**Wrist and elbow orthosis for older children: product brief**

**Who needs it and why**
- Children recovering from an elbow or forearm injury, or whose elbow stiffens, need the wrist and hand held still while the elbow moves within limits that a clinician sets.
- The product is a worn, unpowered wrist and elbow support, made to one patient's arm.

**Goals**
- Hold the wrist, hand and fingers at the angle captured by the clinician.
- Let the elbow move, when worn, from straight to 120° of flexion.
- Never let the elbow pass straight, whatever the setting.
- Let the clinician limit the movement at both ends in steps of 20° or finer, or lock it. The child must not be able to change this by hand.
- Allow the carrying angle (the sideways set of the forearm) to be corrected at fitting by at least 5° each way, and hold it against 5 N m.

**Fit: the reference arm**
- Upper arm 58 to 67 mm wide; forearm 67 mm wide below the elbow; wrist 47 mm.
- Fingertips 320 mm from the elbow axis, and supported.
- Nothing higher than 175 mm above the elbow axis, to clear the armpit.
- Girth changes of 15 mm either way.

**Loads and duty**
- Forearm and hand: 1 kg.
- 50 N at 250 mm from the elbow, pushing against either limit.
- Daily wear for one year, with sweat and wiping down.

**Constraints**
- Mass at most 550 g.
- The free hand can open it.
- ISO 22523 for the orthosis; ISO 10993-1 for skin contact.
- 300 a year, no two arms alike.

## Design

### What the arm asks of the structure

The push of 50 N at 250 mm puts 12.5 N m on whatever ends the elbow's travel. With the arm straight, the moment keeps growing up the arm: 50 × (250 + 56) = 15.3 N m at the first rivet above the elbow. The forearm's weight can add about 2 N m (9.81 N × 0.2 m), which the sums for the push leave out. The wearer's muscles drive the elbow, so there is no motor, cable or hose.

### One joint or two

| Choice | Option | Verdict |
|---|---|---|
| Elbow | Joint on one side only | Chosen |
| | Joints on both sides | A second joint of about 165 g (estimate) takes the estimated 495 g to 660 g, over the limit |
| Limits | Loose pins held at both ends | Chosen |
| | Pins held at one end | 1,360 N × 2.5 mm on a 3 mm pin gives 1,280 MPa; a hardened pin yields at 1,200 |
| Carrying angle | Face teeth | Chosen; 5 N m at 5 mm radius on 30° flanks needs 580 N of clamping |
| | Plain friction faces | 5 N m / (5 mm × 0.15) needs 6.7 kN |

An upper-arm cuff and a forearm and hand trough hang on the joint. The wrist has no axis; the trough holds it. The cuff runs from 26 to 157 mm above the elbow axis and the trough reaches 358 mm below it.

### Stops that no setting can defeat

The link's 4 mm tongue turns between a 5 mm cheek on the fork and a 1.9 mm dial plate. A half-round slot in the tongue meets a fixed stop pin at straight. The fork's shoulder meets the link at 130°. Two range pins can only shorten that travel.

The range pins use 17 holes, in 15° steps. On one ring of 13 mm radius the holes would lie 3.39 mm apart, leaving 0.26 mm between 3.13 mm holes. Alternating between rings of 13 and 9.2 mm leaves 1.6 mm. Pins in opposite holes lock the elbow at any step from 15 to 90°; at straight, one pin locks it against the fixed stop.

- **Range pin, inner ring:** 12.5 N m / 9.2 mm = 1,360 N. Double shear is 680 N / 7.07 mm² = 96 MPa. Bending, with supports at mid-plate and mid-seat, is 1,360 × (7.57/4 − 4/8) / 2.65 = about 710 MPa against 1,200.
- **Stop pin:** 12.5 N m / 12.5 mm = 1,000 N, or 71 MPa in the 3 mm spigot.
- **Dial plate:** 680 N / (3 × 1.9) = 119 MPa at the hole. Its neck, 12.7 mm wide with a 2 mm root radius, is estimated at 300 to 490 MPa. This rules out 6061-T6, which yields near 276. The forearm's weight takes it to as much as 490 × 14.5/12.5 = 568 MPa. A plate that yields at 600 would have only 6% in hand, so it is hardened and tempered to yield above 900, at some cost in toughness. The thinnest margin in the joint is then the inner range pin's: the same weight takes its 710 MPa to 824, against 1,200.

A turned cover under the pivot screw shuts in the range pins. The fitter removes it with a 3 mm key.

### A pivot that cannot be pinched

A bronze bush in the tongue runs on an 8 mm steel sleeve. At the stop it sees 1,360 / (8 × 3.8) = 45 MPa. The sleeve stands 0.1 mm proud of the dial plate, so the cover seats on the sleeve and not on the fork. Two 0.5 mm acetal washers leave 0.12 mm of end play.

### The knuckle for the carrying angle

Link and bracket meet in half-width bosses with 36 radial teeth, so each step is 10°. A 6 mm shoulder screw centres them. Its shoulder stops short of the floor in the link, so the teeth take the clamping.

The sideways push sets the clamp force: 50 N × 221 mm tips the faces over a tooth band that reaches 5 mm from the axis, which needs 2.2 kN. That is 190 MPa in the screw's 3.86 mm neck.

### Bars and shells for one arm at a time

Two aluminium bars, 15.9 × 4 mm, lie in channels of the fork and bracket, each held by two M4 screws from outside. The joint comes off with the shells still riveted. The upper bar sees 15.3 N m / 165 mm³ = 93 MPa at its first rivet hole. Steel bars would add about 89 g (17.4 cm³ × 5.1 g/cm³).

The upper bar lies flush in the fork's skin side. The skin face of the cuff's liner therefore stands 6.5 mm above the steel and 4.5 mm above the joint pad. The lower bar is cranked 7 mm to carry the trough.

Each shell is 3 mm polypropylene drawn over 3.5 mm foam on the patient's cast. Printing from a scan would also suit one-off shapes, but forming fuses liner and shell in one step, and the fitter can reheat and trim the result. The outermost cuff rivet takes 17.3 N m / 82 mm + 50/3 = 228 N, or 19 MPa on the shell's hole. Polypropylene yields near 30.

### Materials and processes at 300 a year

| Pieces | Material | Process | What it asks of the shape |
|---|---|---|---|
| Fork, link, bracket | Stainless steel 420, tempered | Milled, tumbled, passivated | Pocket corners a cutter can reach |
| Dial plate | Stainless steel 420, hardened and tempered to yield above 900 MPa | Cut from sheet, engraved, reamed | Flat |
| Stop pin | Stainless steel 420, tempered | Turned | Body and spigot on one axis |
| Pivot sleeve | Stainless steel 303 | Turned, flats milled | Round, with two flats |
| Bush | Phosphor bronze | Turned | Plain ring |
| Pin cover | Aluminium 6061-T6 | Turned, anodised | Round |
| Bars | Aluminium 6061-T6 | Flat stock, drilled, milled; lower one bent | 24 mm bend radius at mid-thickness |
| Thrust washers | Acetal | Cut from foil | Flat |
| Shells | PP | Vacuum formed | Open section with draft |
| Liners | Foam | Vacuum formed on the cast | Even sheet |
| Pad, rivet covers | Foam | Cut from sheet | Flat |
| Straps, tabs, tapes | Fabric | Cut and sewn | Constant width |

Bought parts are the dowels, screws, copper rivets, rivet washers and wire loops.

### Closing the straps

Seven 25 mm straps close with hook and loop tape. The six main ones run through wire loops and fold back on themselves. Hook tape starts 30 mm behind the fold, so a strap can be let out.

### Assembly and service

1. Press the bush into the link. Set the stop pin and sleeve in the fork.
2. Add a washer, the link, the second washer, the dial plate, the range pins, and the cover with its screw.
3. Screw in the upper bar, which also holds the dial plate. Join the knuckle, then fit the lower bar.
4. Rivet on the shells, then the straps. Glue on the rivet covers and pad.

To change the range, the fitter takes off the cover and moves the pins. To change the carrying angle, the fitter backs the knuckle screw out by 1.1 mm and turns the forearm part by one tooth.

### Check against the brief

| Target | Verdict |
|---|---|
| Wrist and hand held | To be tested: fixed in the trough, but beyond 195 mm from the elbow axis, where the lower bar ends, the shell alone carries the hand |
| 0 to 120° when worn | **Missed**: about 100°. The joint reaches 130°, but the trough's square front corner meets the closed lower cuff strap |
| Never past straight | **Missed**: at every setting the fixed pin stops the joint less than 1° past straight, but foam and straps give under load, so the arm may go further. The slot must be turned in the tongue so that the joint stops short of straight by this play and give, to be measured; the relaxed arm loses that much extension, and every range-pin hole then stands for that much more flexion |
| Steps of 20° or finer, lockable, tool needed | Met: 15°, locks from 0 to 90°, 3 mm key |
| Carrying angle 5° each way | Met: 10° each way, but with no setting in between |
| 5 N m on that angle | To be tested: the teeth hold it with the screw tightened to 2.2 kN, but the same moment tips the tongue against the thin dial plate, whose flatwise bending at the neck must be worked out before release, for this moment and for the forearm's weight |
| 50 N at 250 mm | To be tested: dial plate neck, inner range pin and cuff rivet holes first |
| 1 kg forearm and hand | To be tested: 80 MPa in the upper bar, bent flatwise, but the tongue also tips against the thin dial plate |
| Widths of the reference arm | Met: 58 to 67 mm inside the cuff's liner, 67 and 47 mm inside the trough's |
| Fingertips at 320 mm; top below 175 mm | Met: 358 and 157 mm |
| Girth ±15 mm | To be tested; estimated 44 mm of tape still engaged at ±20 mm |
| Mass 550 g | Met on estimate: about 495 g summed over the pieces, above the 435 g first estimated; to be weighed |
| Opened with one hand | To be tested |
| One year of sweat and wear | To be tested, but first the knuckle screw must change to stainless steel: it is drawn in blackened steel, which rusts in sweat |
| ISO 22523, ISO 10993-1 | To be tested |
| 300 a year, no two arms alike | To be tested: the joint is common to all arms of one side, but the other side needs its mirror image, and each pair of shells needs its own cast |

The trough's front corner must be cut back until the closed lower cuff strap clears it at 120°; how far has to be worked out, together with the elbow strap beside it, and it costs wall height near the elbow. Until then I deliver the flexion pin at 90°, and a child who needs more must wait for the recut trough. Every rivet head on the skin side has a foam cover. A bare one would lie 2.5 mm below the liner's face, and soft skin can press in that far and touch its nickel finish.

Not yet in the model that follows:

- Holding up release for every child: the stop at straight, the knuckle screw in stainless steel, and whatever the sum for the dial plate's flatwise bending may ask for.
- Holding up release for a child who needs more than 90°: the trough's corner.

design.py (build123d, millimetres) builds the pieces and their assembly, and ends with product, the parts list, where each made piece names the folder of its shop programs. Its other words: bodies: what moves as one, the first standing still; joins: how the copies of a body hold; joints: a tree, each at 0 in the pose drawn; after: joints that move first; holds_by: the pair that keeps a setting, or hand, or load; stops: copies that meet at the end of a range; order: each copy with the way it comes from, and how far; show: about six seconds of the product at work; stands: false if it is held, hung or bolted down; mounted: what a wall, door or bench holds; comes_out: pulls right out; bends: pressed aside as the other moves; in_place: wound, tied or threaded where it sits; yearly: how many are made in a year; spec: the ratings, loads, sizes and flows of such a product; turn: leaves its place by turning; drives: what moves each axis; tools: tool points with their payload; tolerances: datums, sizes and fits that matter, by piece. Part 1 of 2:

FILE: design.py
"""Wrist and elbow orthosis: an upper-arm cuff and a forearm and hand trough on one side joint."""

import math
from bisect import bisect
from cmath import phase
from itertools import accumulate, pairwise

from build123d import *


# ---- Joint. The elbow axis is z, the forearm runs along -y, and the skin side looks up.
FLEXION = 60
MOST_FLEXION = 130
HEAD_D = 34
LINK_W = 24
LINK_TOP = 15
LINK_T = 8
NECK_STEP = 1  # the link's neck stands so far above its tongue
TONGUE_T, TONGUE_END = 4, 12
NECK_BLEND = 6
EDGE_R = 1
WASHER_BORE, WASHER_HOLE, WASHER_KEY, WASHER_T = 8.2, 3.4, 4.2, 0.5
END_PLAY = 0.12  # kept small, so that the tongue hardly tilts on its washers
CHEEK_D, CHEEK_T = 32, 5
PLATE_T = 1.9
PLATE_GAP, PLATE_NECK_R = 1.5, 2  # its edge stands back from the link at full flexion, which leaves room to round its neck
SWING_GAP = 0.5  # between what swings and what stands
LEAD_IN = 0.3

TONGUE_TOP = LINK_TOP - NECK_STEP
TONGUE_UNDER = TONGUE_TOP - TONGUE_T
LINK_UNDER = LINK_TOP - LINK_T
CHEEK_UNDER = TONGUE_TOP + WASHER_T
ROOM_TOP = LINK_TOP + SWING_GAP  # round the cheek, where the neck passes
FORK_TOP = CHEEK_UNDER + CHEEK_T
FORK_UNDER = TONGUE_UNDER - WASHER_T - END_PLAY
PLATE_UNDER = FORK_UNDER - PLATE_T
DIAL_ROOM = CHEEK_D / 2 + SWING_GAP  # radius, in the link
LINK_ROOM = 19.5  # radius, in the fork

# Pivot: 8 H7/d8, as the bush closes by 0.025 when it is pressed in
PIVOT_D, PIVOT_PLAY = 8, 0.05
BUSH_D, BUSH_PRESS, BUSH_L = 10, 0.03, 3.8
FLANGE_D, FLANGE_FLATS, FLANGE_T = 11, 8.9, 1.5
KEY_W, KEY_L, KEY_DEEP = 9, 11.6, 1.6
SLEEVE_PROUD = 0.1  # the pin cover seats on the sleeve, and cannot pinch the fork
SLEEVE_UNDER = PLATE_UNDER - SLEEVE_PROUD
POCKET_R = 2.5

# Stops. A stepped stop pin ends extension at straight, and the fork's shoulder ends flexion; no setting passes these two.
# Two loose range pins shorten the range. All three cross a half-round slot in the tongue, and bear in reamed holes of dial plate and cheek: in double shear,
# with no thread and no press. The cheek's holes are blind; the dial plate shuts in the stop pin by its step, and a cover shuts in the range pins.
# The holes lie on two rings by turns, and each is named by the flexion at which it stops the arm. Pins in opposite holes lock the elbow.
STOP_STEP = 15
EXTENSION_STOPS = (-2 * STOP_STEP, *range(STOP_STEP, 91, STOP_STEP))  # the first parks the pin
FLEXION_STOPS = tuple(range(0, MOST_FLEXION + STOP_STEP, STOP_STEP))  # the last parks the pin
FLEXION_SET = 90  # as delivered: the trough is then clear of the closed cuff strap at every carrying angle
STOP_RINGS = (13, 9.2)  # radii
PIN_D, PIN_L = 3, 12  # ISO 8734, m6; its end stands out of the plate, to be picked out
PIN_HOLE = 3.13  # plate and cheek are reamed apart: a range pin has the play to lean into line, and still bears in both
STOP_D, STOP_FIT = 4, 0.03  # the stop pin's body; its spigot is PIN_D across
SPIGOT_HOLE = 3.03  # close, as the spigot clocks the dial plate
SPIGOT_PLAY, SPIGOT_OUT = 0.2, 0.5  # between its step and the plate; past the plate
SEAT_DEEP, SEAT_PILOT, REAM_STOCK, DRILL_POINT = 3, 0.5, 0.2, 140  # reamed; drilled so much deeper, and smaller
STOP_PLAY = 0.05  # at the slot's ends and the shoulder
POINT_SLOPE = 1 / math.tan(math.radians(DRILL_POINT / 2))
PIN_TOP = CHEEK_UNDER + SEAT_DEEP + LEAD_IN - REAM_STOCK / 2  # a pin's chamfer rests where the reamed hole ends
CAP_D, CAP_T, CAP_HUB_D, CAP_HUB_L, CAP_EDGE = 28, 1.2, 12, 2.2, 0.5  # the pin cover stands 0.5 off the pins, and leaves the ticks in view
CAP_UNDER = SLEEVE_UNDER - CAP_HUB_L - CAP_T
PIVOT_SCREW_L = 10
SLOT_ROOM, SLOT_CORNER = 0.25, 1.7
TICK_L, TICK_W, TICK_DEEP = 1, 0.15, 0.3  # one at each step of the stops
INDEX_L, INDEX_W = 1, 0.38  # the mark on the link that the ticks are read by

# Upper arm of the fork, along its own y
ARM_W, ARM_L = 23, 45
# The bar lies flush in the skin side, under the pad, as the lower one does in the bracket. So the cuff stands above the joint:
# its liner is 4.5 clear of the pad and 6.5 of the steel, and 2.7 and 4.7 when the straps squeeze it by half.
UPPER_BAR_FROM = 22
UPPER_BAR_SCREWS = (28.5, 37.5)  # they clamp the dial plate too
PAD_D, PAD_W, PAD_L, PAD_T = 35, 20, 38, 2

# Knuckle for the carrying angle: Hirth teeth in steps of 10 degrees, centred by the shoulder of the clamp screw.
# Each tooth ends in a blunt ridge, so that no tip can stand on a tip, and none reaches a root.
KNUCKLE_Y = -29
BOSS_D = 15
KNUCKLE_Z = LINK_TOP - BOSS_D / 2
BOSS_BLEND = 5
SHOULDER = 8.5  # from the knuckle's axis
TEETH, TOOTH_ANGLE, RIDGE_ANGLE, RIDGE_DROP = 36, 60, 90, 0.12
TOOTH_TIP, TOOTH_PLAY, TOOTH_RELIEF, TOOTH_BAND = 0.5, 0.02, 0.8, 10
GROOVE_FROM, GROOVE_TO = 2.5, 9.5  # radii
TOOTH_SLOPE = math.pi / TEETH / 2 / math.tan(math.radians(TOOTH_ANGLE / 2))
CARRYING_ANGLE = 15
SHANK_HOLE, SHANK_DEEP, KNUCKLE_BORE = 6.03, 3.8, 10.5  # the shank stops short of its floor in the link
BRACKET_END = -60
CHANNEL_START = -40
LOWER_BAR_SCREWS = (-45, -55)

# Knuckle screw: ISO 7379 6 x 10, M5
SHANK_D = 6  # shoulder diameter, h8
SHANK_L = 10  # shoulder length, +0.25 / 0
SHANK_M = 5  # thread, major diameter
SHANK_PITCH = 0.8  # thread pitch
SHANK_B = 9.5  # thread length below the shoulder, neck included
SHANK_NECK = 3.86  # neck diameter between thread and shoulder
SHANK_NECKW = 2.4  # neck length, without thread
SHANK_RELIEF = 2  # grinding relief under the head, where the shoulder doesn't guide
SHANK_HEAD = 10  # head diameter
SHANK_K = 4.5  # head height
SHANK_HEX = 3  # hexagon socket, across flats
SHANK_SOCKET = 2.4  # socket depth

# Bars of the 16 mm orthotic system. Their screws come from outside, so that the joint comes off with the shells left riveted.
CHANNEL_W, BAR_W, BAR_T = 16, 15.9, 4
BAR_PLAY = 0.2  # at its end
UPPER_BAR_RIVETS = (56, 97, 138)
LOWER_BAR_RIVETS = (-117, -159)
BAR_STRAPS = ("Elbow strap", "Wrist strap")  # their rivets pass the lower bar too
BAR_TAIL, BAR_CORNER = 15, 6  # past the last rivet
CRANK_Y, CRANK, CRANK_R, CRANK_ANGLE = BRACKET_END, 7, 24, 25  # bent cold, at 5.5 thicknesses inside

# Holes
M4_CLEAR, M5_CLEAR = 4.3, 5.3
M5_PITCH = 0.8
RIVET_D, RIVET_HOLE, RIVET_HEAD, RIVET_HEAD_T = 4, 4.2, 9, 1  # the flat head lies on the skin side
PEEN_D, PEEN_T = 6, 1.5
BURR = (12, 4.3, 1)  # ISO 7093 M4: across, bore, thick
BURR_D, _, BURR_T = BURR
COVER_D = 10

# ---- Shells: open toward +z of their own frame, and along y.
SHEET, FOAM = 3, 3.5
COVER_T = FOAM - RIVET_HEAD_T  # flush with the liner
DRAFT = 3
LEAN = math.tan(math.radians(DRAFT))
RIM_ROUND = 1.5
FULLNESS = 2.3  # 2 is an ellipse
KEEL = LINK_TOP + CRANK

# Rows of the outer face: y; x of the far and the near wall at "level"; x and z of the keel; the heights in which the far and the near corner turn upright.
# Rims: y, z and corner radius of each wall, seen from its side. At full flexion the two shells stay 2 mm apart or more, at every carrying angle.
TROUGH = {
    "rows": ((-376, -24, 44, 9, 1, 20, 18), (-352, -27, 43, 8, 4, 20, 18), (-328, -30, 42, 7, 7, 22, 18), (-304, -30, 41, 5, 10, 24, 18),
             (-288, -31, 39, 3, 12, 28, 18), (-272, -44, 38, 0, 14, 45, 18), (-248, -53, 36, -3, 17, 55, 18), (-224, -38, 32, -1, 20, 42, 21),
             (-200, -31, 29, 0, KEEL, 36, 22), (-170, -31, 29, 0, KEEL, 36, 22), (-110, -38, 35, 0, KEEL, 52, 24), (-68, -41, 39, 0, KEEL, 70, 24),
             (-30, -43, 41, 0, KEEL, 72, 24)),
    "level": 60, "top": 96, "flat": 4,
    "far": ((-358, 0, 0), (-358, 16, 10), (-347, 29, 10), (-243, 51, 100), (-200, 55, 200), (-60, 69, 8), (-60, 0, 0)),
    "near": ((-358, 0, 0), (-358, 29, 5), (-200, 60, 300), (-50, 74, 14), (-50, 45, 20), (-60, 32, 10), (-60, 0, 0)),
}
# The cuff's far wall lies on the bar
CUFF = {
    "rows": ((9, 0, 70, 30, -30, 28, 44), (43, 0, 72, 31, -34, 31, 47), (85, 0, 75, 32, -36, 33, 49),
             (127, 0, 78, 33, -36, 33, 49), (183, 0, 82, 34, -33, 31, 47)),
    "level": 0, "top": 62, "flat": 0,
    "far": ((30, -45, 0), (30, -24, 6), (40, -12, 20), (41, 30, 26), (157, 38, 20), (157, -45, 0)),
    "near": ((30, -45, 0), (30, -24, 20), (25, -5, 60), (33, 49, 22), (152, 52, 28), (157, -20, 100), (157, -45, 0)),
}
CUFF_OPEN = 2 * DRAFT  # between its two walls

# ---- Straps
WEB_W, WEB_T = 25, 1
SEAM = 0.2
DOUBLED = 2 * WEB_T + SEAM
WIRE_D, LOOP_PITCH, LOOP_W, LOOP_R = 2, 8, 28, 2
TAPE_W, TAPE_T = 22, 1  # hook and loop tape
# Loop tape runs from a strap's root to its fold, and hook tape from HOOK_BACK behind the fold to its tip: so far can the strap be let out.
HOOK_BACK, TAPE_BACK, HOOK_OUT = 30, 2, 3  # the hook tape shows past the tips of the trough's straps
FOLD = (WIRE_D + WEB_T) / 2  # radius of the webbing's middle round a wire
RIVET_EDGE = 15  # from a rivet to the cut end; every root lies in two layers, sewn together, under a washer
RIM_R = 3
TAIL_R, TAIL_L = 8, 7  # the free end stands off, for the fingers to take

# Trough straps, about their rivet: y; the circles (x, z, radius) that they pass on the far and the near side;
# the loop's lower wire; the near rim, and the sag beside it; the tail's end.
STRAPS = {
    "Elbow strap": {
        "y": -96, "far": [(-8, 1, 1), (4, 39, 39)], "near": [(8, 1, 1), (16, 26, 21)],
        "loop": (-42.5, 44), "rim": (36, 50.5), "sag": [], "tail": (44, 21)},
    "Wrist strap": {
        "y": -180, "far": [(-8, 1, 1), (-7, 27, 23)], "near": [(8, 1, 1), (7, 25, 21)],
        "loop": (-34, 35), "rim": (27, 43), "sag": [(7, 56, -15)], "tail": (37, 18)},
    "Hand strap": {
        "y": -296, "far": [(-11, 22, 22)], "near": [(17, 19, 19)],
        "loop": (-37, 24.5), "rim": (34.5, 29), "sag": [(8, 45, -20)], "tail": (43, 14)},
    "Finger strap": {
        "y": -328, "far": [(-14, 21, 21)], "near": [(17, 17, 17)],
        "loop": (-38, 21.5), "rim": (32, 26.5), "sag": [(7, 42, -20)], "tail": (42, 8)},
}
THUMB_Y, THUMB_TURN = -250, 17
THUMB_BEND, THUMB_SLOPE = (-12, 15, 15), 14
THUMB_WAIST, THUMB_EYE, THUMB_EYE_R = 15, 40, 11  # along the slope
THUMB_HOOK_L = 40

# Cuff straps: y; how far the tab's rivet lies before the bar; the circles of the slack from the loop upward, hollow where the radius is negative.
CUFF_STRAPS = {"Lower cuff strap": (64, 19, [(30, 57, 15)]), "Upper cuff strap": (126, 23, [(32, 42, -12), (22, 71, 10)])}
CUFF_LEAN = 2  # half the cuff's taper
ANCHOR, ANCHOR_BEND = 35, 50  # before the bar, on the upper wall
TAB_WIRE, TAB_TAIL, TAB_R = 10, 10, 2
TIP_R = 8
STITCH_IN, STITCH_W, STITCH_DEEP = 2.5, 0.4, 0.25  # the seam round a cuff strap's edge, which holds its tapes

UP = (Align.CENTER, Align.CENTER, Align.MIN)
HEAD_DOWN = Rot(180, 0, 0)
IN_SHELL = Pos(0, 0, SHEET)
FROM_AXIS = (Align.CENTER, Align.MIN)
TO_AXIS = (Align.CENTER, Align.MAX)
FAR = 120  # beyond any piece's side


def polar(radius, angle):
    return radius * math.cos(math.radians(angle)), radius * math.sin(math.radians(angle))


def rounded_outline(corners):
    """A face through corners (u, v, radius)."""
    with BuildSketch() as outline:
        Polygon(*[c[:2] for c in corners], align=None)
        for u, v, radius in corners:
            if radius:
                fillet(outline.vertices().sort_by_distance((u, v, 0))[0], radius)
    return outline.sketch


# ---- Joint

def keyhole(diameter, width, length, blend=0, corner=0):
    """A round head with an arm along +y."""
    with BuildSketch() as outline:
        Circle(diameter / 2)
        Rectangle(width, length, align=FROM_AXIS)
        necks, ends = outline.vertices().group_by(Axis.Y)[-2:]
        if corner:
            fillet(ends, corner)
        if blend:
            fillet([outline.vertices().sort_by_distance(v)[0] for v in necks], blend)
    return outline.sketch


def lead_in_hole(diameter):
    CounterSinkHole(diameter / 2, diameter / 2 + LEAD_IN, counter_sink_angle=90)


def lead_in_pocket(outline, face, depth):
    """In a face whose z looks out of the metal."""
    mouth = face * outline.face()
    extrude(mouth, amount=-depth, mode=Mode.SUBTRACT)
    extrude(-Face(mouth.outer_wire().offset_2d(LEAD_IN)), amount=LEAD_IN, taper=45, mode=Mode.SUBTRACT)


def pin_seat(reamed, pin):
    """A blind hole up from z = 0: reamed, then as drilled, with the drill's point."""
    pilot, floor = (pin - REAM_STOCK) / 2, SEAT_DEEP + SEAT_PILOT
    with BuildPart() as hole:
        with BuildSketch(Plane.XZ):
            Polygon((0, 0), (reamed / 2, 0), (reamed / 2, SEAT_DEEP), (pilot, SEAT_DEEP), (pilot, floor), (0, floor + pilot * POINT_SLOPE), align=None)
        revolve(axis=Axis.Z)
    return hole.part


def link_sweep(gap):
    """Where the link lies in the fork's frame at full flexion."""
    with BuildSketch() as room:
        Rectangle(LINK_W + 2 * gap, -KNUCKLE_Y + BOSS_D / 2, align=FROM_AXIS, rotation=180 - MOST_FLEXION)
    return room.sketch


def stop_hole(limit, end):
    """In the fork's frame: where a range pin meets that end of the slot at a flexion of limit."""
    return polar(STOP_RINGS[limit // STOP_STEP % 2], {"extension": 0, "flexion": 180}[end] - limit)


def stop_holes():
    return [stop_hole(limit, "extension") for limit in EXTENSION_STOPS] + [stop_hole(limit, "flexion") for limit in FLEXION_STOPS]


def pin_hole():
    """The stop pin meets the slot's end with the arm straight."""
    larger = (STOP_D - PIN_D) / 2
    return STOP_RINGS[0] - larger, larger


def upper_bar_screws():
    return [(0, y) for y in UPPER_BAR_SCREWS]


def fork_outline():
    return keyhole(CHEEK_D, ARM_W, ARM_L, NECK_BLEND, POCKET_R)


def link_room():
    with BuildSketch() as room:
        Circle(LINK_ROOM)
        add(link_sweep(STOP_PLAY))
    return room.sketch


def fork_channel():
    with BuildSketch() as channel:
        with Locations((0, UPPER_BAR_FROM + BAR_W / 2)):
            Circle(CHANNEL_W / 2)
            Rectangle(CHANNEL_W, ARM_L - CHANNEL_W, align=FROM_AXIS)
    return channel.sketch


def key_pocket():
    """It keeps the sleeve from turning."""
    with BuildSketch() as pocket:
        RectangleRounded(KEY_W, KEY_L, POCKET_R)
    return pocket.sketch


def make_fork():
    with BuildPart() as fork:
        with BuildSketch(Plane.XY.offset(FORK_UNDER)):
            add(fork_outline())
        extrude(amount=FORK_TOP - FORK_UNDER)
        fillet(fork.edges().group_by(Axis.Z)[-1], EDGE_R)
        with BuildSketch(Plane.XY.offset(CHEEK_UNDER)):
            add(link_room())
        extrude(amount=-FAR, mode=Mode.SUBTRACT)
        with BuildSketch(Plane.XY.offset(CHEEK_UNDER)):
            add(link_room())
            Circle(CHEEK_D / 2, mode=Mode.SUBTRACT)
        extrude(amount=ROOM_TOP - CHEEK_UNDER, mode=Mode.SUBTRACT)
        lead_in_pocket(fork_channel(), Plane.XY.offset(FORK_TOP), BAR_T)
        lead_in_pocket(key_pocket(), Plane.XY.offset(FORK_TOP), KEY_DEEP)
        with Locations((0, 0, FORK_TOP - KEY_DEEP)):
            lead_in_hole(PIVOT_D)
        with Locations(*[(x, y, FORK_TOP) for x, y in upper_bar_screws()]):
            Hole(M4_CLEAR / 2)
        with Locations(*[(x, y, CHEEK_UNDER) for x, y in stop_holes()]):
            add(pin_seat(PIN_HOLE, PIN_D), mode=Mode.SUBTRACT)
        with Locations((*pin_hole(), CHEEK_UNDER)):
            add(pin_seat(STOP_D, STOP_D), mode=Mode.SUBTRACT)
    return fork.part


def plate_outline():
    with BuildSketch() as outline:
        add(fork_outline())
        add(link_sweep(PLATE_GAP), mode=Mode.SUBTRACT)
        Circle(CHEEK_D / 2)
        fillet(outline.vertices().sort_by_distance((0, CHEEK_D / 2, 0))[0], PLATE_NECK_R)
    return outline.sketch


def ticks():
    """The angle scale in the fork's frame: the direction of each tick."""
    return [270 - flexion for flexion in range(0, MOST_FLEXION, STOP_STEP)]


def make_dial_plate():
    with BuildPart() as plate:
        with BuildSketch(Plane.XY.offset(PLATE_UNDER)):
            add(plate_outline())
            with Locations(*stop_holes()):
                Circle(PIN_HOLE / 2, mode=Mode.SUBTRACT)
            with Locations(pin_hole()):
                Circle(SPIGOT_HOLE / 2, mode=Mode.SUBTRACT)
            with Locations(*upper_bar_screws()):
                Circle(M4_CLEAR / 2, mode=Mode.SUBTRACT)
        extrude(amount=PLATE_T)
        with Locations((0, 0, FORK_UNDER)):
            lead_in_hole(PIVOT_D)
        with BuildSketch(Plane.XY.offset(PLATE_UNDER)):
            for angle in ticks():
                with Locations(polar((CHEEK_D - TICK_L) / 2, angle)):
                    Rectangle(TICK_L + TICK_W, TICK_W, rotation=angle)
        extrude(amount=TICK_DEEP, mode=Mode.SUBTRACT)
    return plate.part


def knuckle_profile(end):
    """Seen along the knuckle's axis: the boss, and the block that runs from it to y = end."""
    with BuildSketch() as profile:
        with Locations((KNUCKLE_Y, KNUCKLE_Z)):
            Circle(BOSS_D / 2)
        with Locations(((KNUCKLE_Y + end) / 2, LINK_TOP - LINK_T / 2)):
            Rectangle(abs(end - KNUCKLE_Y), LINK_T)
        fillet(profile.vertices().sort_by_distance((KNUCKLE_Y + math.copysign(BOSS_D / 2, end - KNUCKLE_Y), LINK_UNDER, 0))[0], BOSS_BLEND)
    return profile.sketch


def tooth_face(side):
    """The pitch plane of the teeth on the half that lies on this side of x = 0: z looks out of the metal, and x toward the boss's free end."""
    return Plane((0, KNUCKLE_Y, KNUCKLE_Z), x_dir=(0, -side, 0), z_dir=(-side, 0, 0))


def groove_angles(side):
    """Half a pitch apart on the two halves."""
    return [(k + (side < 0) / 2) * 360 / TEETH for k in range(TEETH)]


def groove_root(radius):
    return -TOOTH_SLOPE * radius - TOOTH_PLAY


def ridge_root(radius):
    """The apex, in the groove, of the blunter vee whose faces form the ridges on both sides."""
    return TOOTH_SLOPE * radius - RIDGE_DROP - radius * math.tan(math.pi / TEETH) / math.tan(math.radians(RIDGE_ANGLE / 2))


def groove_section(radius):
    """Flanks, and the ridges' faces up to just past their crests."""
    flank, ridge = (math.tan(math.radians(angle / 2)) for angle in (TOOTH_ANGLE, RIDGE_ANGLE))
    knee = (ridge * ridge_root(radius) - flank * groove_root(radius)) / (ridge - flank)
    crest = radius * math.tan(math.pi / TEETH) + TOOTH_PLAY
    half = [(flank * (knee - groove_root(radius)), knee), (crest, ridge_root(radius) + crest / ridge), (crest, 2 * TOOTH_TIP)]
    return Wire.make_polygon([(radius, 0, groove_root(radius)), *[(radius, y, z) for y, z in half], *[(radius, -y, z) for y, z in half[::-1]]])


def half_lap(side):
    """What is cut away to leave one half of the knuckle and its teeth."""
    groove = Solid.make_loft([groove_section(GROOVE_FROM), groove_section(GROOVE_TO)], ruled=True)
    with BuildPart() as teeth:
        with Locations((0, 0, -TOOTH_RELIEF)):
            Box(TOOTH_BAND, 2 * BOSS_D, TOOTH_RELIEF + TOOTH_TIP, align=UP)
        for first in (0, 1):
            add([Rot(0, 0, angle) * groove for angle in groove_angles(side)[first::2]], mode=Mode.SUBTRACT)
    with BuildPart() as lap:
        with Locations((-SHOULDER, 0, -TOOTH_RELIEF)):
            Box(2 * BOSS_D, 2 * BOSS_D, LINK_W, align=(Align.MIN, Align.CENTER, Align.MIN))
        add(teeth.part, mode=Mode.SUBTRACT)
    return tooth_face(side) * lap.part


def link_outline():
    return keyhole(HEAD_D, LINK_W, BOSS_D / 2 + 2 * EDGE_R - KNUCKLE_Y, NECK_BLEND).rotate(Axis.Z, 180)


def stop_slot():
    """Its flat ends meet range pins that stand on the x axis."""
    with BuildSketch() as slot:
        Circle(STOP_RINGS[0] + PIN_D / 2 + SLOT_ROOM)
        Circle(STOP_RINGS[1] - PIN_D / 2 - SLOT_ROOM, mode=Mode.SUBTRACT)
        with Locations((0, -PIN_D / 2 - STOP_PLAY)):
            Rectangle(HEAD_D, HEAD_D, align=TO_AXIS, mode=Mode.SUBTRACT)
        fillet(slot.vertices().group_by(Axis.Y)[0], SLOT_CORNER)
    return slot.sketch


def link_blank(top):
    """The link's outline up to that height, rounded on the skin side."""
    with BuildPart() as blank:
        with BuildSketch():
            add(link_outline())
        extrude(amount=top)
        fillet(blank.edges().group_by(Axis.Z)[-1].filter_by(lambda e: e.center().Y > KNUCKLE_Y), EDGE_R)
    return blank.part


def fork_room():
    """For the cheek above the tongue, and the dial plate below it."""
    with BuildSketch() as room:
        Circle(DIAL_ROOM)
        with Locations((0, -TONGUE_END)):
            Rectangle(2 * HEAD_D, HEAD_D, align=FROM_AXIS)
    return room.sketch


def make_link():
    with BuildPart() as link:
        add(link_blank(LINK_TOP))
        with BuildSketch():
            add(fork_room())
        extrude(amount=LINK_TOP, mode=Mode.SUBTRACT)
        add(link_blank(TONGUE_TOP))
        with BuildSketch(Plane.YZ):
            add(knuckle_profile(HEAD_D))
        extrude(amount=HEAD_D, both=True, mode=Mode.INTERSECT)
        with BuildSketch(Plane.XY.offset(TONGUE_UNDER)):
            add(fork_room())
        extrude(amount=-LINK_TOP, mode=Mode.SUBTRACT)
        with BuildSketch(Plane.YZ):  # the neck's sides slope into the tongue
            Polygon((-TONGUE_END, TONGUE_UNDER), (LINK_UNDER - TONGUE_UNDER - TONGUE_END, LINK_UNDER), (-TONGUE_END, LINK_UNDER), align=None)
        extrude(amount=HEAD_D, both=True, mode=Mode.SUBTRACT)
        with BuildSketch(Plane.XY.offset(TONGUE_TOP)):
            add(stop_slot())
        extrude(amount=-TONGUE_T, mode=Mode.SUBTRACT)
        with Locations(Pos(0, 0, TONGUE_UNDER) * HEAD_DOWN):
            lead_in_hole(BUSH_D)
        with BuildSketch(Plane.XY.offset(LINK_UNDER)):
            with Locations((0, -DIAL_ROOM)):
                SlotCenterToCenter(2 * INDEX_L, INDEX_W, rotation=90)
        extrude(amount=TICK_DEEP, taper=TOOTH_ANGLE / 2, mode=Mode.SUBTRACT)
        add(half_lap(1), mode=Mode.SUBTRACT)
        with Locations(tooth_face(1)):
            Hole(5 / 2)  # M5
            Cylinder(SHANK_HOLE / 2, 2 * SHANK_DEEP, mode=Mode.SUBTRACT)
    return link.part


def bracket_channel():
    with BuildSketch() as channel:
        with Locations((0, CHANNEL_START)):
            RectangleRounded(CHANNEL_W, 2 * CHANNEL_W, POCKET_R, align=TO_AXIS)
    return channel.sketch


def make_bracket():
    with BuildPart() as bracket:
        with BuildSketch():
            with Locations((0, BRACKET_END)):
                Rectangle(LINK_W, KNUCKLE_Y + BOSS_D - BRACKET_END, align=FROM_AXIS)
        extrude(amount=LINK_TOP)
        fillet(bracket.edges().group_by(Axis.Z)[-1].filter_by(Axis.Y), EDGE_R)
        with BuildSketch(Plane.YZ):
            add(knuckle_profile(BRACKET_END))
        extrude(amount=LINK_W, both=True, mode=Mode.INTERSECT)
        lead_in_pocket(bracket_channel(), Plane.XY.offset(LINK_TOP), BAR_T)
        with Locations(*[(0, y, LINK_TOP) for y in LOWER_BAR_SCREWS]):
            Hole(M4_CLEAR / 2)
        add(half_lap(-1), mode=Mode.SUBTRACT)
        with Locations(Plane((-LINK_W / 2, KNUCKLE_Y, KNUCKLE_Z), z_dir=(-1, 0, 0))):
            CounterBoreHole(SHANK_HOLE / 2, KNUCKLE_BORE / 2, SHANK_K)
    return bracket.part


def make_sleeve():
    seat = FORK_TOP - KEY_DEEP
    with BuildPart() as sleeve:
        with Locations((0, 0, SLEEVE_UNDER)):
            Cylinder((PIVOT_D - PIVOT_PLAY) / 2, seat - SLEEVE_UNDER, align=UP)
        chamfer(sleeve.edges().sort_by(Axis.Z)[0], LEAD_IN)
        with BuildSketch(Plane.XY.offset(seat)):
            Circle(FLANGE_D / 2)
            Rectangle(FLANGE_FLATS, 2 * FLANGE_D, mode=Mode.INTERSECT)
        extrude(amount=FLANGE_T)
        with Locations((0, 0, seat + FLANGE_T)):
            Hole(5 / 2)  # M5
    return sleeve.part


def make_stop_pin():
    step, end = FORK_UNDER + SPIGOT_PLAY, PLATE_UNDER - SPIGOT_OUT
    with BuildPart() as pin:
        with Locations((0, 0, step)):
            Cylinder((STOP_D - STOP_FIT) / 2, PIN_TOP - step, align=UP)
        with Locations((0, 0, end)):
            Cylinder(PIN_D / 2, step - end, align=UP)
        rims = pin.edges().filter_by(GeomType.CIRCLE).sort_by(Axis.Z)
        chamfer([rims[0], rims[-1]], LEAD_IN)
    return pin.part


def make_pin_cover():  # its hub is the pivot screw's washer
    with BuildPart() as cap:
        Cylinder(CAP_D / 2, CAP_T, align=UP)
        chamfer(cap.edges().sort_by(Axis.Z)[0], CAP_EDGE)
        Cylinder(CAP_HUB_D / 2, CAP_T + CAP_HUB_L, align=UP)
        Hole(M5_CLEAR / 2)
    return cap.part


def make_bush():
    with BuildPart() as bush:
        Cylinder((BUSH_D + BUSH_PRESS) / 2, BUSH_L, align=UP)
        Hole(PIVOT_D / 2)
        chamfer(bush.edges().group_by(Axis.Z)[-1], LEAD_IN)
    return bush.part


def make_thrust_washer():  # the stop pin keys it to the fork, so its holes stay in line
    with BuildPart() as washer:
        Cylinder(CHEEK_D / 2, WASHER_T, align=UP)
        Hole(WASHER_BORE / 2)
        with Locations(*stop_holes()):
            Hole(WASHER_HOLE / 2)
        with Locations(pin_hole()):
            Hole(WASHER_KEY / 2)
    return washer.part


def make_pad():
    with BuildPart() as pad:
        with BuildSketch():
            add(keyhole(PAD_D, PAD_W, PAD_L, EDGE_R, EDGE_R))
        extrude(amount=PAD_T)
    return pad.part


def make_cover():
    with BuildPart() as cover:
        Cylinder(COVER_D / 2, COVER_T, align=UP)
    return cover.part


# ---- Bars

LOWER_BAR_HOLES = sorted([*LOWER_BAR_RIVETS, *(STRAPS[name]["y"] for name in BAR_STRAPS)], reverse=True)
UPPER_BAR_TOP, UPPER_BAR_TO = FORK_TOP, UPPER_BAR_RIVETS[-1] + BAR_TAIL
LOWER_BAR_FROM, LOWER_BAR_TO = CHANNEL_START - BAR_PLAY, LOWER_BAR_HOLES[-1] - BAR_TAIL
CRANK_RUN = CRANK / math.tan(math.radians(CRANK_ANGLE))
CRANK_KNEE = CRANK_Y - CRANK_R * math.tan(math.radians(CRANK_ANGLE / 2))


def upper_bar_outline():
    with BuildSketch() as outline:
        with Locations((0, (UPPER_BAR_FROM + UPPER_BAR_TO) / 2)):
            SlotOverall(UPPER_BAR_TO - UPPER_BAR_FROM, BAR_W, rotation=90)
    return outline.sketch


def make_upper_bar():
    with BuildPart() as bar:
        with BuildSketch(Plane.XY.offset(UPPER_BAR_TOP)):
            add(upper_bar_outline())
        extrude(amount=-BAR_T)
        with Locations(*[(0, y, UPPER_BAR_TOP) for y in UPPER_BAR_SCREWS]):
            Hole(4 / 2)  # M4
        with Locations(*[(0, y, UPPER_BAR_TOP) for y in UPPER_BAR_RIVETS]):
            Hole(RIVET_HOLE / 2)
    return bar.part


def lower_bar_outline():
    side = [(BAR_W / 2, LOWER_BAR_TO, BAR_CORNER), (BAR_W / 2, LOWER_BAR_FROM, POCKET_R)]
    return rounded_outline(side + [(-x, y, radius) for x, y, radius in side[::-1]])


def make_lower_bar():
    low, high = LINK_TOP - BAR_T / 2, KEEL - BAR_T / 2
    bends = [(CRANK_Y, low + CRANK_R, -CRANK_R), (2 * CRANK_KNEE - CRANK_RUN - CRANK_Y, high - CRANK_R, CRANK_R)]
    with BuildPart() as bar:
        with BuildSketch(Plane.YZ):
            add(band_section([(LOWER_BAR_FROM, low, 0), *bends, (LOWER_BAR_TO, high, 0)], BAR_T))
        extrude(amount=BAR_W / 2, both=True)
        with BuildSketch():
            add(lower_bar_outline())
        extrude(amount=KEEL, mode=Mode.INTERSECT)
        with Locations(*[(0, y, LINK_TOP) for y in LOWER_BAR_SCREWS]):
            Hole(4 / 2)  # M4
        with Locations(*[(0, y, KEEL) for y in LOWER_BAR_HOLES]):
            Hole(RIVET_HOLE / 2)
    return bar.part


# ---- Shells and liners

def row_at(form, y):
    """The row at y, on curves that pass through the given rows and never overshoot them."""
    rows = form["rows"]
    rates = [[(v - u) / (b[0] - a[0]) for u, v in zip(a, b)] for a, b in pairwise(rows)]
    slopes = [rates[0], *([2 * p * q / (p + q) if p * q > 0 else 0 for p, q in zip(a, b)] for a, b in pairwise(rates)), rates[-1]]
    k = min(max(bisect([r[0] for r in rows], y) - 1, 0), len(rows) - 2)
    h = rows[k + 1][0] - rows[k][0]
    t = (y - rows[k][0]) / h
    return [(1 + 2 * t) * (1 - t) ** 2 * a + t * (1 - t) ** 2 * h * p + t * t * (3 - 2 * t) * b + t * t * (t - 1) * h * q
            for a, b, p, q in zip(rows[k], rows[k + 1], slopes[k], slopes[k + 1])]


def outer_section(form, y, count=40):
    """Evenly spaced points (x + z j) on the outer face at y, from the top of the far wall round the keel to the top of the near one."""
    _, far, near, keel, floor, far_rise, near_rise = row_at(form, y)
    sides = []
    for way, wall, rise in ((-1, far, far_rise), (1, near, near_rise)):
        turns = [polar(1, a / 2) for a in range(181)]
        corner = [(s / (full := (s ** FULLNESS + c ** FULLNESS) ** (1 / FULLNESS)), floor + rise * (1 - c / full)) for c, s in turns]
        reach = abs(wall - keel) - form["flat"]
        sides.append([complex(keel + way * (form["flat"] + f * (reach + LEAN * (z - form["level"]))), z) for f, z in [*corner, (1, form["top"])]])
    fine = sides[0][::-1] + sides[1]
    run = [0, *accumulate(abs(b - a) for a, b in pairwise(fine))]
    spots = [(bisect(run, s := run[-1] * k / count) - 1, s) for k in range(1, count)]
    return [fine[0], *(fine[i] + (fine[i + 1] - fine[i]) * (s - run[i]) / (run[i + 1] - run[i]) for i, s in spots), fine[-1]]


def section(form, y, depth):
    """The closed outline at y of the face that lies depth inside the outer one."""
    here, before, after = (outer_section(form, y + step) for step in (0, -3, 3))
    points = []
    for k, p in enumerate(here):
        along = here[min(k + 1, len(here) - 1)] - here[max(k - 1, 0)]
        inward = 1j * along / abs(along)
        slope = ((after[k] - before[k]) / 6 / inward).real
        q = p + inward * depth * math.hypot(1, slope)
        points.append((q.real, y, q.imag if 0 < k < len(here) - 1 else form["top"]))
    return Wire([Edge.make_spline(points, parameters=list(range(len(points)))), Edge.make_line(points[-1], points[0])])


def skin(form, depth):
    """All that lies deeper than depth inside the outer face."""
    first, last = form["rows"][0][0], form["rows"][-1][0]
    count = round((last - first) / 8)
    return Solid.make_loft([section(form, first + (last - first) * k / count, depth) for k in range(count + 1)])


def parting_x(form):
    """Where the two walls' rims meet, on the keel."""
    return form["rows"][-2][3]


def trim(form):
    """All that lies within the rims."""
    with BuildPart() as inside:
        for wall, way in (("far", -1), ("near", 1)):
            with BuildSketch(Plane.YZ.offset(parting_x(form))):
                add(rounded_outline(form[wall]))
            extrude(amount=FAR, dir=(way, 0, 0))
    return inside.part


def layer(form, depth, thickness, holes=()):
    """A trimmed layer with holes (place, diameter) square to its face. The shell's rim is rounded on its outside; the soft liner's is left as cut."""
    with BuildPart() as piece:
        add(skin(form, depth))
        add(trim(form), mode=Mode.INTERSECT)
        add(skin(form, depth + thickness), mode=Mode.SUBTRACT)
        if depth == 0:
            fillet(piece.faces().filter_by(GeomType.BSPLINE).sort_by(SortBy.AREA)[-1].outer_wire().edges(), RIM_ROUND)
        for place, diameter in holes:
            with Locations(place):
                Cylinder(diameter / 2, 3 * (SHEET + FOAM), mode=Mode.SUBTRACT)
    return piece.part


def on_keel(y):
    """On the trough's outer face, with z square into it."""
    _, _, _, x, z, _, _ = row_at(TROUGH, y)
    return Location(Plane((x, y, z), x_dir=(1, 0, 0), z_dir=(0, row_at(TROUGH, y - 0.5)[4] - row_at(TROUGH, y + 0.5)[4], 1)))


def on_lower_wall(y, forward=0):
    """On the cuff's outer face, with x toward its opening and z square into it."""
    return Pos(0, y, 0) * Rot(0, -90 - DRAFT, 0) * Rot(180, 0, 0) * Pos(forward, 0, 0)


def on_upper_wall(y, forward):
    width, taper = row_at(CUFF, y)[2], row_at(CUFF, y + 0.5)[2] - row_at(CUFF, y - 0.5)[2]
    return Location(Plane((width + LEAN * forward, y, forward), x_dir=(LEAN, 0, 1), z_dir=(-1, taper, LEAN)))


def trough_bar_rivets():
    return [on_keel(y) for y in LOWER_BAR_RIVETS]


def trough_strap_rivets():
    return [on_keel(y) for y in (*(strap["y"] for strap in STRAPS.values()), THUMB_Y)]


def trough_rivets():
    return trough_bar_rivets() + trough_strap_rivets()


def cuff_bar_rivets():
    return [on_lower_wall(y) for y in UPPER_BAR_RIVETS]


def tab_rivets():
    return [on_lower_wall(y, forward) for y, forward, _ in CUFF_STRAPS.values()]


def anchor_rivets():
    return [on_upper_wall(y - row_at(CUFF, y)[2] * math.tan(math.radians(CUFF_LEAN)), ANCHOR) for y, _, _ in CUFF_STRAPS.values()]


def cuff_rivets():
    return cuff_bar_rivets() + tab_rivets() + anchor_rivets()


def make_trough_shell():
    return layer(TROUGH, 0, SHEET, [(place, RIVET_HOLE) for place in trough_rivets()])


def make_trough_liner():
    return layer(TROUGH, SHEET, FOAM, [(place, COVER_D) for place in trough_rivets()])


def make_cuff_shell():
    return layer(CUFF, 0, SHEET, [(place, RIVET_HOLE) for place in cuff_rivets()])


def make_cuff_liner():
    return layer(CUFF, SHEET, FOAM, [(place, COVER_D) for place in cuff_rivets()])


# ---- Straps. A path lists the circles (x, z, radius) that the webbing's middle passes: to the left, or with a negative radius to the right; 0 at its ends.

def straights(path):
    """Start and end (x + z j) of each straight between two circles, and its direction."""
    runs = []
    for (x0, z0, r0), (x1, z1, r1) in pairwise(path):
        a, b = complex(x0, z0), complex(x1, z1)
        sine = (r1 - r0) / abs(b - a)
        way = (b - a) / abs(b - a) * complex(math.sqrt(1 - sine * sine), -sine)
        runs.append((a - 1j * way * r0, b - 1j * way * r1, way))
    return runs


def stations(path):
    """How far along the path each straight begins and ends."""
    runs, marks, length = straights(path), [], 0
    for (start, end, way), (_, _, onward), (_, _, radius) in zip(runs, runs[1:] + runs[-1:], path[1:]):
        marks.append((length, length + abs(end - start)))
        length = marks[-1][1] + abs(radius) * (math.copysign(1, radius) * phase(onward / way) % math.tau)
    return marks


def stretch(path, start, end, left=0):
    """The part of a path between two lengths that lie on its straights, or past its end; moved to the left by so much."""
    def spot(length):
        k = bisect([first for first, _ in marks], length) - 1
        point, _, way = straights(path)[k]
        at = point + way * complex(length - marks[k][0], left)
        return k, (at.real, at.imag, 0)

    marks = stations(path)
    (first, head), (last, tail) = spot(start), spot(end)
    return [head, *[(x, z, r - left) for x, z, r in path[first + 1:last + 1]], tail]


def band_section(path, thickness):
    def beside(point, way, side):
        return (q := point + 1j * way * side * thickness / 2).real, q.imag

    runs = straights(path)
    with BuildSketch() as band:
        with BuildLine():
            for side in (-1, 1):
                for start, end, way in runs:
                    Line(beside(start, way, side), beside(end, way, side))
                for (_, end, way), (start, _, onward) in pairwise(runs):
                    TangentArc(beside(end, way, side), beside(start, onward, side), tangent=(way.real, way.imag))
            for point, way in ((runs[0][0], runs[0][2]), runs[-1][1:]):
                Line(beside(point, way, -1), beside(point, way, 1))
        make_face()
    return band.sketch


def on_straight(run, along):
    """At that distance along a straight, with x along it and z to its left."""
    start, _, way = run
    at = start + way * along
    return Location(Plane((at.real, 0, at.imag), x_dir=(way.real, 0, way.imag), z_dir=(-way.imag, 0, way.real)))


def make_band(path, width, thickness, rivet=None, tip=0):
    """Webbing or tape along a path, punched at the place of its rivet; tip rounds its corners."""
    with BuildPart() as band:
        with BuildSketch(Plane.XZ):
            add(band_section(path, thickness))
        extrude(amount=width / 2, both=True)
        if tip:
            fillet([band.edges().sort_by_distance((x, side * width / 2, z))[0] for x, z, _ in (path[0], path[-1]) for side in (-1, 1)], tip)
        if rivet:
            with Locations(rivet):
                Cylinder(RIVET_HOLE / 2, 2 * DOUBLED + 1, mode=Mode.SUBTRACT)
    return band.part


def around(circles, lift, way=1):
    """Circles as the webbing passes them, lift further out; way -1 turns to the right."""
    return [(x, z, way * (r + lift)) for x, z, r in circles]


INNER, OUTER = WEB_T / 2, 1.5 * WEB_T + SEAM  # how far the middles of two layers lie off the shell
CLOSED = INNER + 2 * FOLD  # and that of the layer which comes back, over both tapes
HUMP = CLOSED + BURR_T + PEEN_T  # where it passes a rivet


def trough_strap_path(name):
    """From the rivet up the far wall and back, round the loop's lower wire; under the trough, across it, round the upper wire, and back on itself."""
    strap = STRAPS[name]
    (x, z), rim = strap["loop"], [(*strap["rim"], RIM_R), *strap["sag"]]
    flick = (strap["rim"][0] + RIM_R + CLOSED + TAIL_R, strap["tail"][1] + TAIL_L, TAIL_R)
    ring = [(strap["rim"][0], FAR, 0), *around(strap["near"][::-1] + strap["far"], OUTER, -1), (x, z, -FOLD), *around(strap["far"][::-1] + strap["near"] + rim, INNER),
            (x, z + LOOP_PITCH, -FOLD), *around(rim[::-1], CLOSED, -1), flick, (*strap["tail"], 0)]
    return stretch(ring, at_rivet(ring)[0] - RIVET_EDGE, stations(ring)[-1][1])


def at_rivet(path, rivet=Location()):
    """The lengths at which a path passes a rivet, square to it."""
    at, axis = (complex(v.X, v.Z) for v in (rivet.position, Plane(rivet).z_dir))
    passes = [(first, last, (at - start) / way, axis / way) for (first, last), (start, _, way) in zip(stations(path), straights(path))]
    return [first + off.real for first, last, off, lean in passes if abs(lean.real) < 0.01 and 0 < off.real < last - first and abs(off.imag) < DOUBLED]


def trough_strap_place(name):
    return on_keel(STRAPS[name]["y"]) * Pos(0, 0, -BAR_T * (name in BAR_STRAPS))


def thumb_band_path():
    """From the rivet under the palm up the flare, round the eye, and back over its own rivet."""
    def on_slope(along, inward):
        at = complex(x, z) + complex(*polar(1, 180 - THUMB_SLOPE)) * complex(along, r + INNER - inward)
        return at.real, at.imag

    x, z, r = THUMB_BEND
    return [(RIVET_EDGE, -INNER, 0), (x, z, -r - INNER), (*on_slope(THUMB_WAIST, RIM_R), -RIM_R),
            (*on_slope(THUMB_EYE, THUMB_EYE_R - 2 * FOLD), THUMB_EYE_R), (x, z, r + CLOSED), (0, TIP_R - HUMP, TIP_R), (RIVET_EDGE, -CLOSED, 0)]


def cuff_strap_place(name):
    """At its tab's rivet."""
    y, forward, _ = CUFF_STRAPS[name]
    return on_lower_wall(y, forward) * Rot(-CUFF_LEAN, 0, 0)


def cuff_strap_anchor(name):
    """The place of its own rivet, in the strap's frame."""
    at = (cuff_strap_place(name).inverse() * anchor_rivets()[list(CUFF_STRAPS).index(name)]).position
    return Pos(at.X, 0, at.Z) * Rot(0, -CUFF_OPEN, 0)


def cuff_strap_path(name):
    """From the upper wall across the opening, round the loop's outer wire, and back over its own rivet."""
    def on_wall(forward, lift):
        at = (cuff_strap_anchor(name) * Pos(forward - ANCHOR, 0, lift)).position
        return at.X, at.Z

    slack = [*CUFF_STRAPS[name][2], (*on_wall(ANCHOR_BEND, -2 * RIM_R), 2 * RIM_R)]
    return [(*on_wall(ANCHOR - RIVET_EDGE, INNER), 0), *around(slack[::-1], INNER, -1), (TAB_WIRE + LOOP_PITCH, -INNER - FOLD, FOLD),
            *around(slack, CLOSED), (*on_wall(ANCHOR, HUMP - TIP_R), TIP_R), (*on_wall(ANCHOR - RIVET_EDGE, CLOSED), 0)]


def tab_path():
    return [(-TAB_TAIL, -INNER, 0), (TAB_WIRE, -INNER - FOLD, -FOLD), (BURR_D / 2, -OUTER - TAB_R, TAB_R), (-TAB_TAIL, -OUTER, 0)]


def make_tab():  # its two layers are bar-tacked on both sides of the rivet
    return make_band(tab_path(), WEB_W, WEB_T, Location())


def strap_layout(name):
    """Path, place of the rivet, and radius of the corners."""
    if name in CUFF_STRAPS:
        return cuff_strap_path(name), cuff_strap_anchor(name), TIP_R
    return trough_strap_path(name) if name in STRAPS else thumb_band_path(), Location(), 0


def within_seam(path, inset):
    """A thin band in the strap's outer face, inset from its edge all round."""
    line = stretch(path, inset, stations(path)[-1][1] - inset, -WEB_T / 2)
    return make_band(line, WEB_W - 2 * inset, 2 * STITCH_DEEP, tip=TIP_R - inset)


def make_strap(name):
    path, rivet, tip = strap_layout(name)
    with BuildPart() as strap:
        add(make_band(path, WEB_W, WEB_T, rivet, tip))
        if name in CUFF_STRAPS:
            add(within_seam(path, STITCH_IN - STITCH_W / 2) - within_seam(path, STITCH_IN + STITCH_W / 2), mode=Mode.SUBTRACT)
    return strap.part


def tape_path(name, kind):
    """Both tapes lie on the face that is inside the strap's last fold. On the trough the loop tape begins past the root; elsewhere it doubles the root."""
    path = strap_layout(name)[0]
    marks = stations(path)
    fold = max(k for k, circle in enumerate(path) if abs(circle[2]) in (FOLD, THUMB_EYE_R))
    tip = marks[-1][1] + (HOOK_OUT if name in STRAPS else -2 * TAPE_BACK)
    if kind == "loop":
        ends = at_rivet(path)[1] + RIVET_EDGE + TAPE_T if name in STRAPS else 2 * TAPE_BACK, marks[fold - 1][1] - TAPE_BACK
    else:
        ends = tip - THUMB_HOOK_L if name == "Thumb band" else marks[fold][0] + HOOK_BACK, tip
    return stretch(path, *ends, math.copysign((WEB_T + TAPE_T) / 2, path[fold][2]))


def tape_rivet(name, kind):
    return strap_layout(name)[1] if kind == "loop" and name not in STRAPS else None


def make_tape(name, kind):
    return make_band(tape_path(name, kind), TAPE_W, TAPE_T, tape_rivet(name, kind))


# ---- Bought parts

def make_loop():
    """Welded wire loop for 25 mm webbing; its two long wires lie at x = 0 and x = LOOP_PITCH."""
    with BuildPart() as loop:
        with BuildSketch(mode=Mode.PRIVATE) as middle:
            RectangleRounded(LOOP_PITCH, LOOP_W, LOOP_R, align=(Align.MIN, Align.CENTER))
        with BuildSketch(Plane.XZ):
            Circle(WIRE_D / 2)
        sweep(path=middle.sketch.wire())
    return loop.part


def make_washer(across, bore, thick):
    with BuildPart() as washer:
        Cylinder(across / 2, thick, align=UP)
        Hole(bore / 2)
    return washer.part


def make_rivet(grip):
    """Flat-head rivet as set: clipped and peened at its outer end."""
    with BuildPart() as rivet:
        with BuildSketch(Plane.XZ):
            with BuildLine():
                Polyline((0, -grip - PEEN_T), (0, RIVET_HEAD_T), (RIVET_HEAD / 2, RIVET_HEAD_T), (RIVET_HEAD / 2, 0),
                         (RIVET_D / 2, 0), (RIVET_D / 2, -grip), (PEEN_D / 2, -grip))
                TangentArc((0, -grip - PEEN_T), (PEEN_D / 2, -grip), tangent=(1, 0))
            make_face()
        revolve(axis=Axis.Z)
        fillet(rivet.edges().sort_by(Axis.Z)[-1], 0.8 * RIVET_HEAD_T)
    return rivet.part


def make_range_pin():
    """ISO 8734 dowel pin."""
    with BuildPart() as pin:
        Cylinder(PIN_D / 2, PIN_L, align=UP)
        chamfer(pin.edges().filter_by(GeomType.CIRCLE), LEAD_IN)
    return pin.part


def make_button_screw(d, length):
    """ISO 7380."""
    head, high, key = {4: (7.6, 2.2, 2.5), 5: (9.5, 2.75, 3)}[d]
    with BuildPart() as screw:
        with BuildSketch(Plane.XZ):
            with BuildLine():
                Polyline((0.22 * head, high), (0, high), (0, -length), (0.4 * d, -length), (d / 2, 0.1 * d - length), (d / 2, 0), (head / 2, 0), (head / 2, 0.15 * high))
                RadiusArc((0.22 * head, high), (head / 2, 0.15 * high), 0.6 * head)
            make_face()
        revolve(axis=Axis.Z)
        with BuildSketch(Plane.XY.offset(high)):
            RegularPolygon(key / 2, 6, major_radius=False)
        extrude(amount=-0.55 * key, mode=Mode.SUBTRACT)
    return screw.part

def make_shank_screw():
    down = (Align.CENTER, Align.CENTER, Align.MAX)
    with BuildPart() as screw:
        with Locations((0, 0, SHANK_L + SHANK_K)):
            Cylinder(SHANK_HEAD / 2, SHANK_K, align=down)
        chamfer(screw.edges().group_by(Axis.Z)[-1], 0.04 * SHANK_HEAD)
        with BuildSketch(Plane.XY.offset(SHANK_L + SHANK_K)):
            RegularPolygon(SHANK_HEX / 2, 6, major_radius=False)
        extrude(amount=-SHANK_SOCKET, mode=Mode.SUBTRACT)
        with Locations((0, 0, SHANK_L)):
            Cylinder(0.47 * SHANK_D, SHANK_RELIEF, align=down)
        with Locations((0, 0, SHANK_L - SHANK_RELIEF)):
            Cylinder(SHANK_D / 2, SHANK_L - SHANK_RELIEF, align=down)  # the ground shoulder
        chamfer(screw.edges().group_by(Axis.Z)[0], 0.03 * SHANK_D)
        Cylinder(SHANK_NECK / 2, SHANK_NECKW, align=down)
        with Locations((0, 0, -SHANK_NECKW)):
            Cylinder(SHANK_M / 2, SHANK_B - SHANK_NECKW, align=down)  # the thread, at its major diameter
        chamfer(screw.edges().group_by(Axis.Z)[0], 0.6 * SHANK_PITCH)
    return screw.part


ARM = Rot(0, 0, FLEXION)  # the fork's frame
CUFF_PLACE = ARM * Pos(0, 0, UPPER_BAR_TOP) * Rot(0, 0, 180) * on_lower_wall(0).inverse()

if __name__ == "__main__":
    straps = [trough_strap_place(name) for name in STRAPS]
    cuff_straps = [CUFF_PLACE * cuff_strap_place(name) for name in CUFF_STRAPS]
    thumb = on_keel(THUMB_Y) * Rot(0, 0, THUMB_TURN)
    tabs, anchors, cuff_bar = ([CUFF_PLACE * place for place in places] for places in (tab_rivets(), anchor_rivets(), cuff_bar_rivets()))
    loops = [place * Pos(TAB_WIRE, 0, -INNER - FOLD) for place in cuff_straps] + [
        place * Pos(x, 0, z) * Rot(0, -90, 0) for place, (x, z) in zip(straps, (strap["loop"] for strap in STRAPS.values()))]
    stops = [stop_hole(EXTENSION_STOPS[0], "extension"), stop_hole(FLEXION_SET, "flexion")]
    thrust_washer, cover, tab, loop, burr = make_thrust_washer(), make_cover(), make_tab(), make_loop(), make_washer(*BURR)
    range_pin, upper_screw, lower_screw = make_range_pin(), make_button_screw(4, 12), make_button_screw(4, 8)
    bar_rivet, strap_rivet, anchor_rivet, long_rivet = (
        make_rivet(SHEET + rest) for rest in (BAR_T, DOUBLED + BURR_T, WEB_T + TAPE_T + BURR_T, BAR_T + DOUBLED + BURR_T))

    assembly = Compound(children=[
        ARM * make_fork(),  # Fork-1
        ARM * make_dial_plate(),  # Dial plate-1
        ARM * make_sleeve(),  # Pivot sleeve-1
        make_link(),  # Link-1
        make_bracket(),  # Bracket-1
        Pos(0, 0, TONGUE_TOP - (TONGUE_T + BUSH_L) / 2) * make_bush(),  # Bush-1
        *[ARM * Pos(0, 0, z) * thrust_washer for z in (TONGUE_TOP, FORK_UNDER)],  # Thrust washer
        ARM * Pos(0, 0, FORK_TOP) * make_pad(),  # Joint pad-1
        ARM * Pos(*pin_hole(), 0) * make_stop_pin(),  # Stop pin-1
        *[ARM * Pos(x, y, PIN_TOP - PIN_L) * range_pin for x, y in stops],  # Range pin
        Pos(0, 0, CAP_UNDER) * make_pin_cover(),  # Pin cover-1
        Pos(0, 0, CAP_UNDER) * HEAD_DOWN * make_button_screw(5, PIVOT_SCREW_L),  # Pivot screw-1
        Pos(SHANK_K + SHANK_L - LINK_W / 2, KNUCKLE_Y, KNUCKLE_Z) * Rot(0, -90, 0) * make_shank_screw(),  # Knuckle screw-1
        ARM * make_upper_bar(),  # Upper bar-1
        make_lower_bar(),  # Lower bar-1
        *[ARM * Pos(0, y, PLATE_UNDER) * HEAD_DOWN * upper_screw for y in UPPER_BAR_SCREWS],  # Upper bar screw
        *[Pos(0, y, LINK_UNDER) * HEAD_DOWN * lower_screw for y in LOWER_BAR_SCREWS],  # Lower bar screw
        CUFF_PLACE * make_cuff_shell(),  # Cuff shell-1
        CUFF_PLACE * make_cuff_liner(),  # Cuff liner-1
        make_trough_shell(),  # Trough shell-1
        make_trough_liner(),  # Trough liner-1
        cuff_straps[0] * make_strap("Lower cuff strap"),  # Lower cuff strap-1
        cuff_straps[0] * make_tape("Lower cuff strap", "loop"),  # Lower cuff loop tape-1
        cuff_straps[0] * make_tape("Lower cuff strap", "hook"),  # Lower cuff hook tape-1
        cuff_straps[1] * make_strap("Upper cuff strap"),  # Upper cuff strap-1
        cuff_straps[1] * make_tape("Upper cuff strap", "loop"),  # Upper cuff loop tape-1
        cuff_straps[1] * make_tape("Upper cuff strap", "hook"),  # Upper cuff hook tape-1
        straps[0] * make_strap("Elbow strap"),  # Elbow strap-1
        straps[0] * make_tape("Elbow strap", "loop"),  # Elbow loop tape-1
        straps[0] * make_tape("Elbow strap", "hook"),  # Elbow hook tape-1
        straps[1] * make_strap("Wrist strap"),  # Wrist strap-1
        straps[1] * make_tape("Wrist strap", "loop"),  # Wrist loop tape-1
        straps[1] * make_tape("Wrist strap", "hook"),  # Wrist hook tape-1
        straps[2] * make_strap("Hand strap"),  # Hand strap-1
        straps[2] * make_tape("Hand strap", "loop"),  # Hand loop tape-1
        straps[2] * make_tape("Hand strap", "hook"),  # Hand hook tape-1
        straps[3] * make_strap("Finger strap"),  # Finger strap-1
        straps[3] * make_tape("Finger strap", "loop"),  # Finger loop tape-1
        straps[3] * make_tape("Finger strap", "hook"),  # Finger hook tape-1
        thumb * make_strap("Thumb band"),  # Thumb band-1
        thumb * make_tape("Thumb band", "loop"),  # Thumb loop tape-1
        thumb * make_tape("Thumb band", "hook"),  # Thumb hook tape-1
        *[place * tab for place in cuff_straps],  # Loop tab
        *[place * loop for place in loops],  # Wire loop
        *[place * IN_SHELL * bar_rivet for place in cuff_bar + trough_bar_rivets()],  # Bar rivet
        *[place * IN_SHELL * strap_rivet for place in tabs + straps[2:]],  # Strap rivet
        *[place * IN_SHELL * anchor_rivet for place in [*anchors, thumb]],  # Anchor rivet
        *[place * IN_SHELL * long_rivet for place in trough_strap_rivets()[:2]],  # Long rivet
        *[place * Pos(0, 0, -DOUBLED - BURR_T) * burr for place in tabs + straps],  # Rivet washer
        *[place * Pos(0, 0, -WEB_T - TAPE_T - BURR_T) * burr for place in [*anchors, thumb]],  # Rivet washer
        *[place * IN_SHELL * Pos(0, 0, RIVET_HEAD_T) * cover for place in cuff_bar + trough_rivets() + tabs + anchors],  # Rivet cover
    ])


def copies(name, *numbers):
    return [f"{name}-{n}" for n in numbers]


def way(place, direction):
    """A direction of a placed piece, in the product's frame."""
    return [round(v, 4) for v in (place * Pos(*direction)).position - place.position]


def made(name, material, finish, **more):
    return {name: {"folder": name.lower().replace(" ", "_"), "material": material, "finish": finish, **more}}


def put(names, side, travel=30):
    return {"put": names, "from": side, "travel": travel}


def tape_name(strap, kind):
    return f"{strap.rsplit(' ', 1)[0]} {kind} tape"


def with_tapes(strap):
    return [f"{name}-1" for name in (strap, *(tape_name(strap, kind) for kind in TAPES))]


def sewn(strap):
    """The tapes are sewn on, and the strap is then threaded into its place."""
    across = way(ARM if strap in CUFF_STRAPS else Location(), (0, 1, 0))
    webbing, *tapes = with_tapes(strap)
    return [{"group": strap, "steps": [{"put": [webbing]}, *(put([tape], across) for tape in tapes)]}, {"put": [f"@{strap}"], "in_place": "threaded"}]


def rivets(name, length, grams):
    return {name: {"bought": f"flat-head copper rivet 4 x {length}, head 9 x 1", "material": "copper", "finish": "nickel", "grams": grams, "set": True}}


PINK, CORAL, WHITE, MATT = "#ecc8d0 plastic", "#e8666a foam", "#f2f0e6 fabric", "#9c9c92 stainless steel"
ALL_STRAPS, TAPES = [*CUFF_STRAPS, *STRAPS, "Thumb band"], ("loop", "hook")
CUFF_COVERS, TROUGH_COVERS = copies("Rivet cover", 1, 2, 3), copies("Rivet cover", *range(4, 11))
STRAP_COVERS = copies("Rivet cover", *range(11, 15))  # in the cuff, at its tabs and its straps' anchors
COVERED = [*copies("Bar rivet", *range(1, 6)), *copies("Long rivet", 1, 2), *copies("Strap rivet", 3, 4), "Anchor rivet-3",
           *copies("Strap rivet", 1, 2), *copies("Anchor rivet", 1, 2)]  # on their flat heads
# Each rivet, and what it is peened over
PEENED = [*zip(copies("Bar rivet", *range(1, 6)), ["Upper bar-1"] * 3 + ["Lower bar-1"] * 2),
          *zip([*copies("Strap rivet", 1, 2), *copies("Long rivet", 1, 2), *copies("Strap rivet", 3, 4), *copies("Anchor rivet", 1, 2, 3)],
               copies("Rivet washer", *range(1, 10)))]
ABOVE, BELOW = [0, 0, 1], [0, 0, -1]
OPENING = way(CUFF_PLACE, (0, 0, 1))
LIFT = 2 * TOOTH_TIP + 0.1  # parts the teeth
UNSCREW = 360 * LIFT / M5_PITCH
PIN_OUT = PIN_TOP - PLATE_UNDER  # takes a range pin out of the plate
SCREW_OUT = 360 * PIN_L / M5_PITCH
UNCOVERED = {"cover screw": SCREW_OUT, "cover": PIN_L}

product = {
    "name": "Wrist and elbow rehabilitation orthosis",
    "yearly": 300,
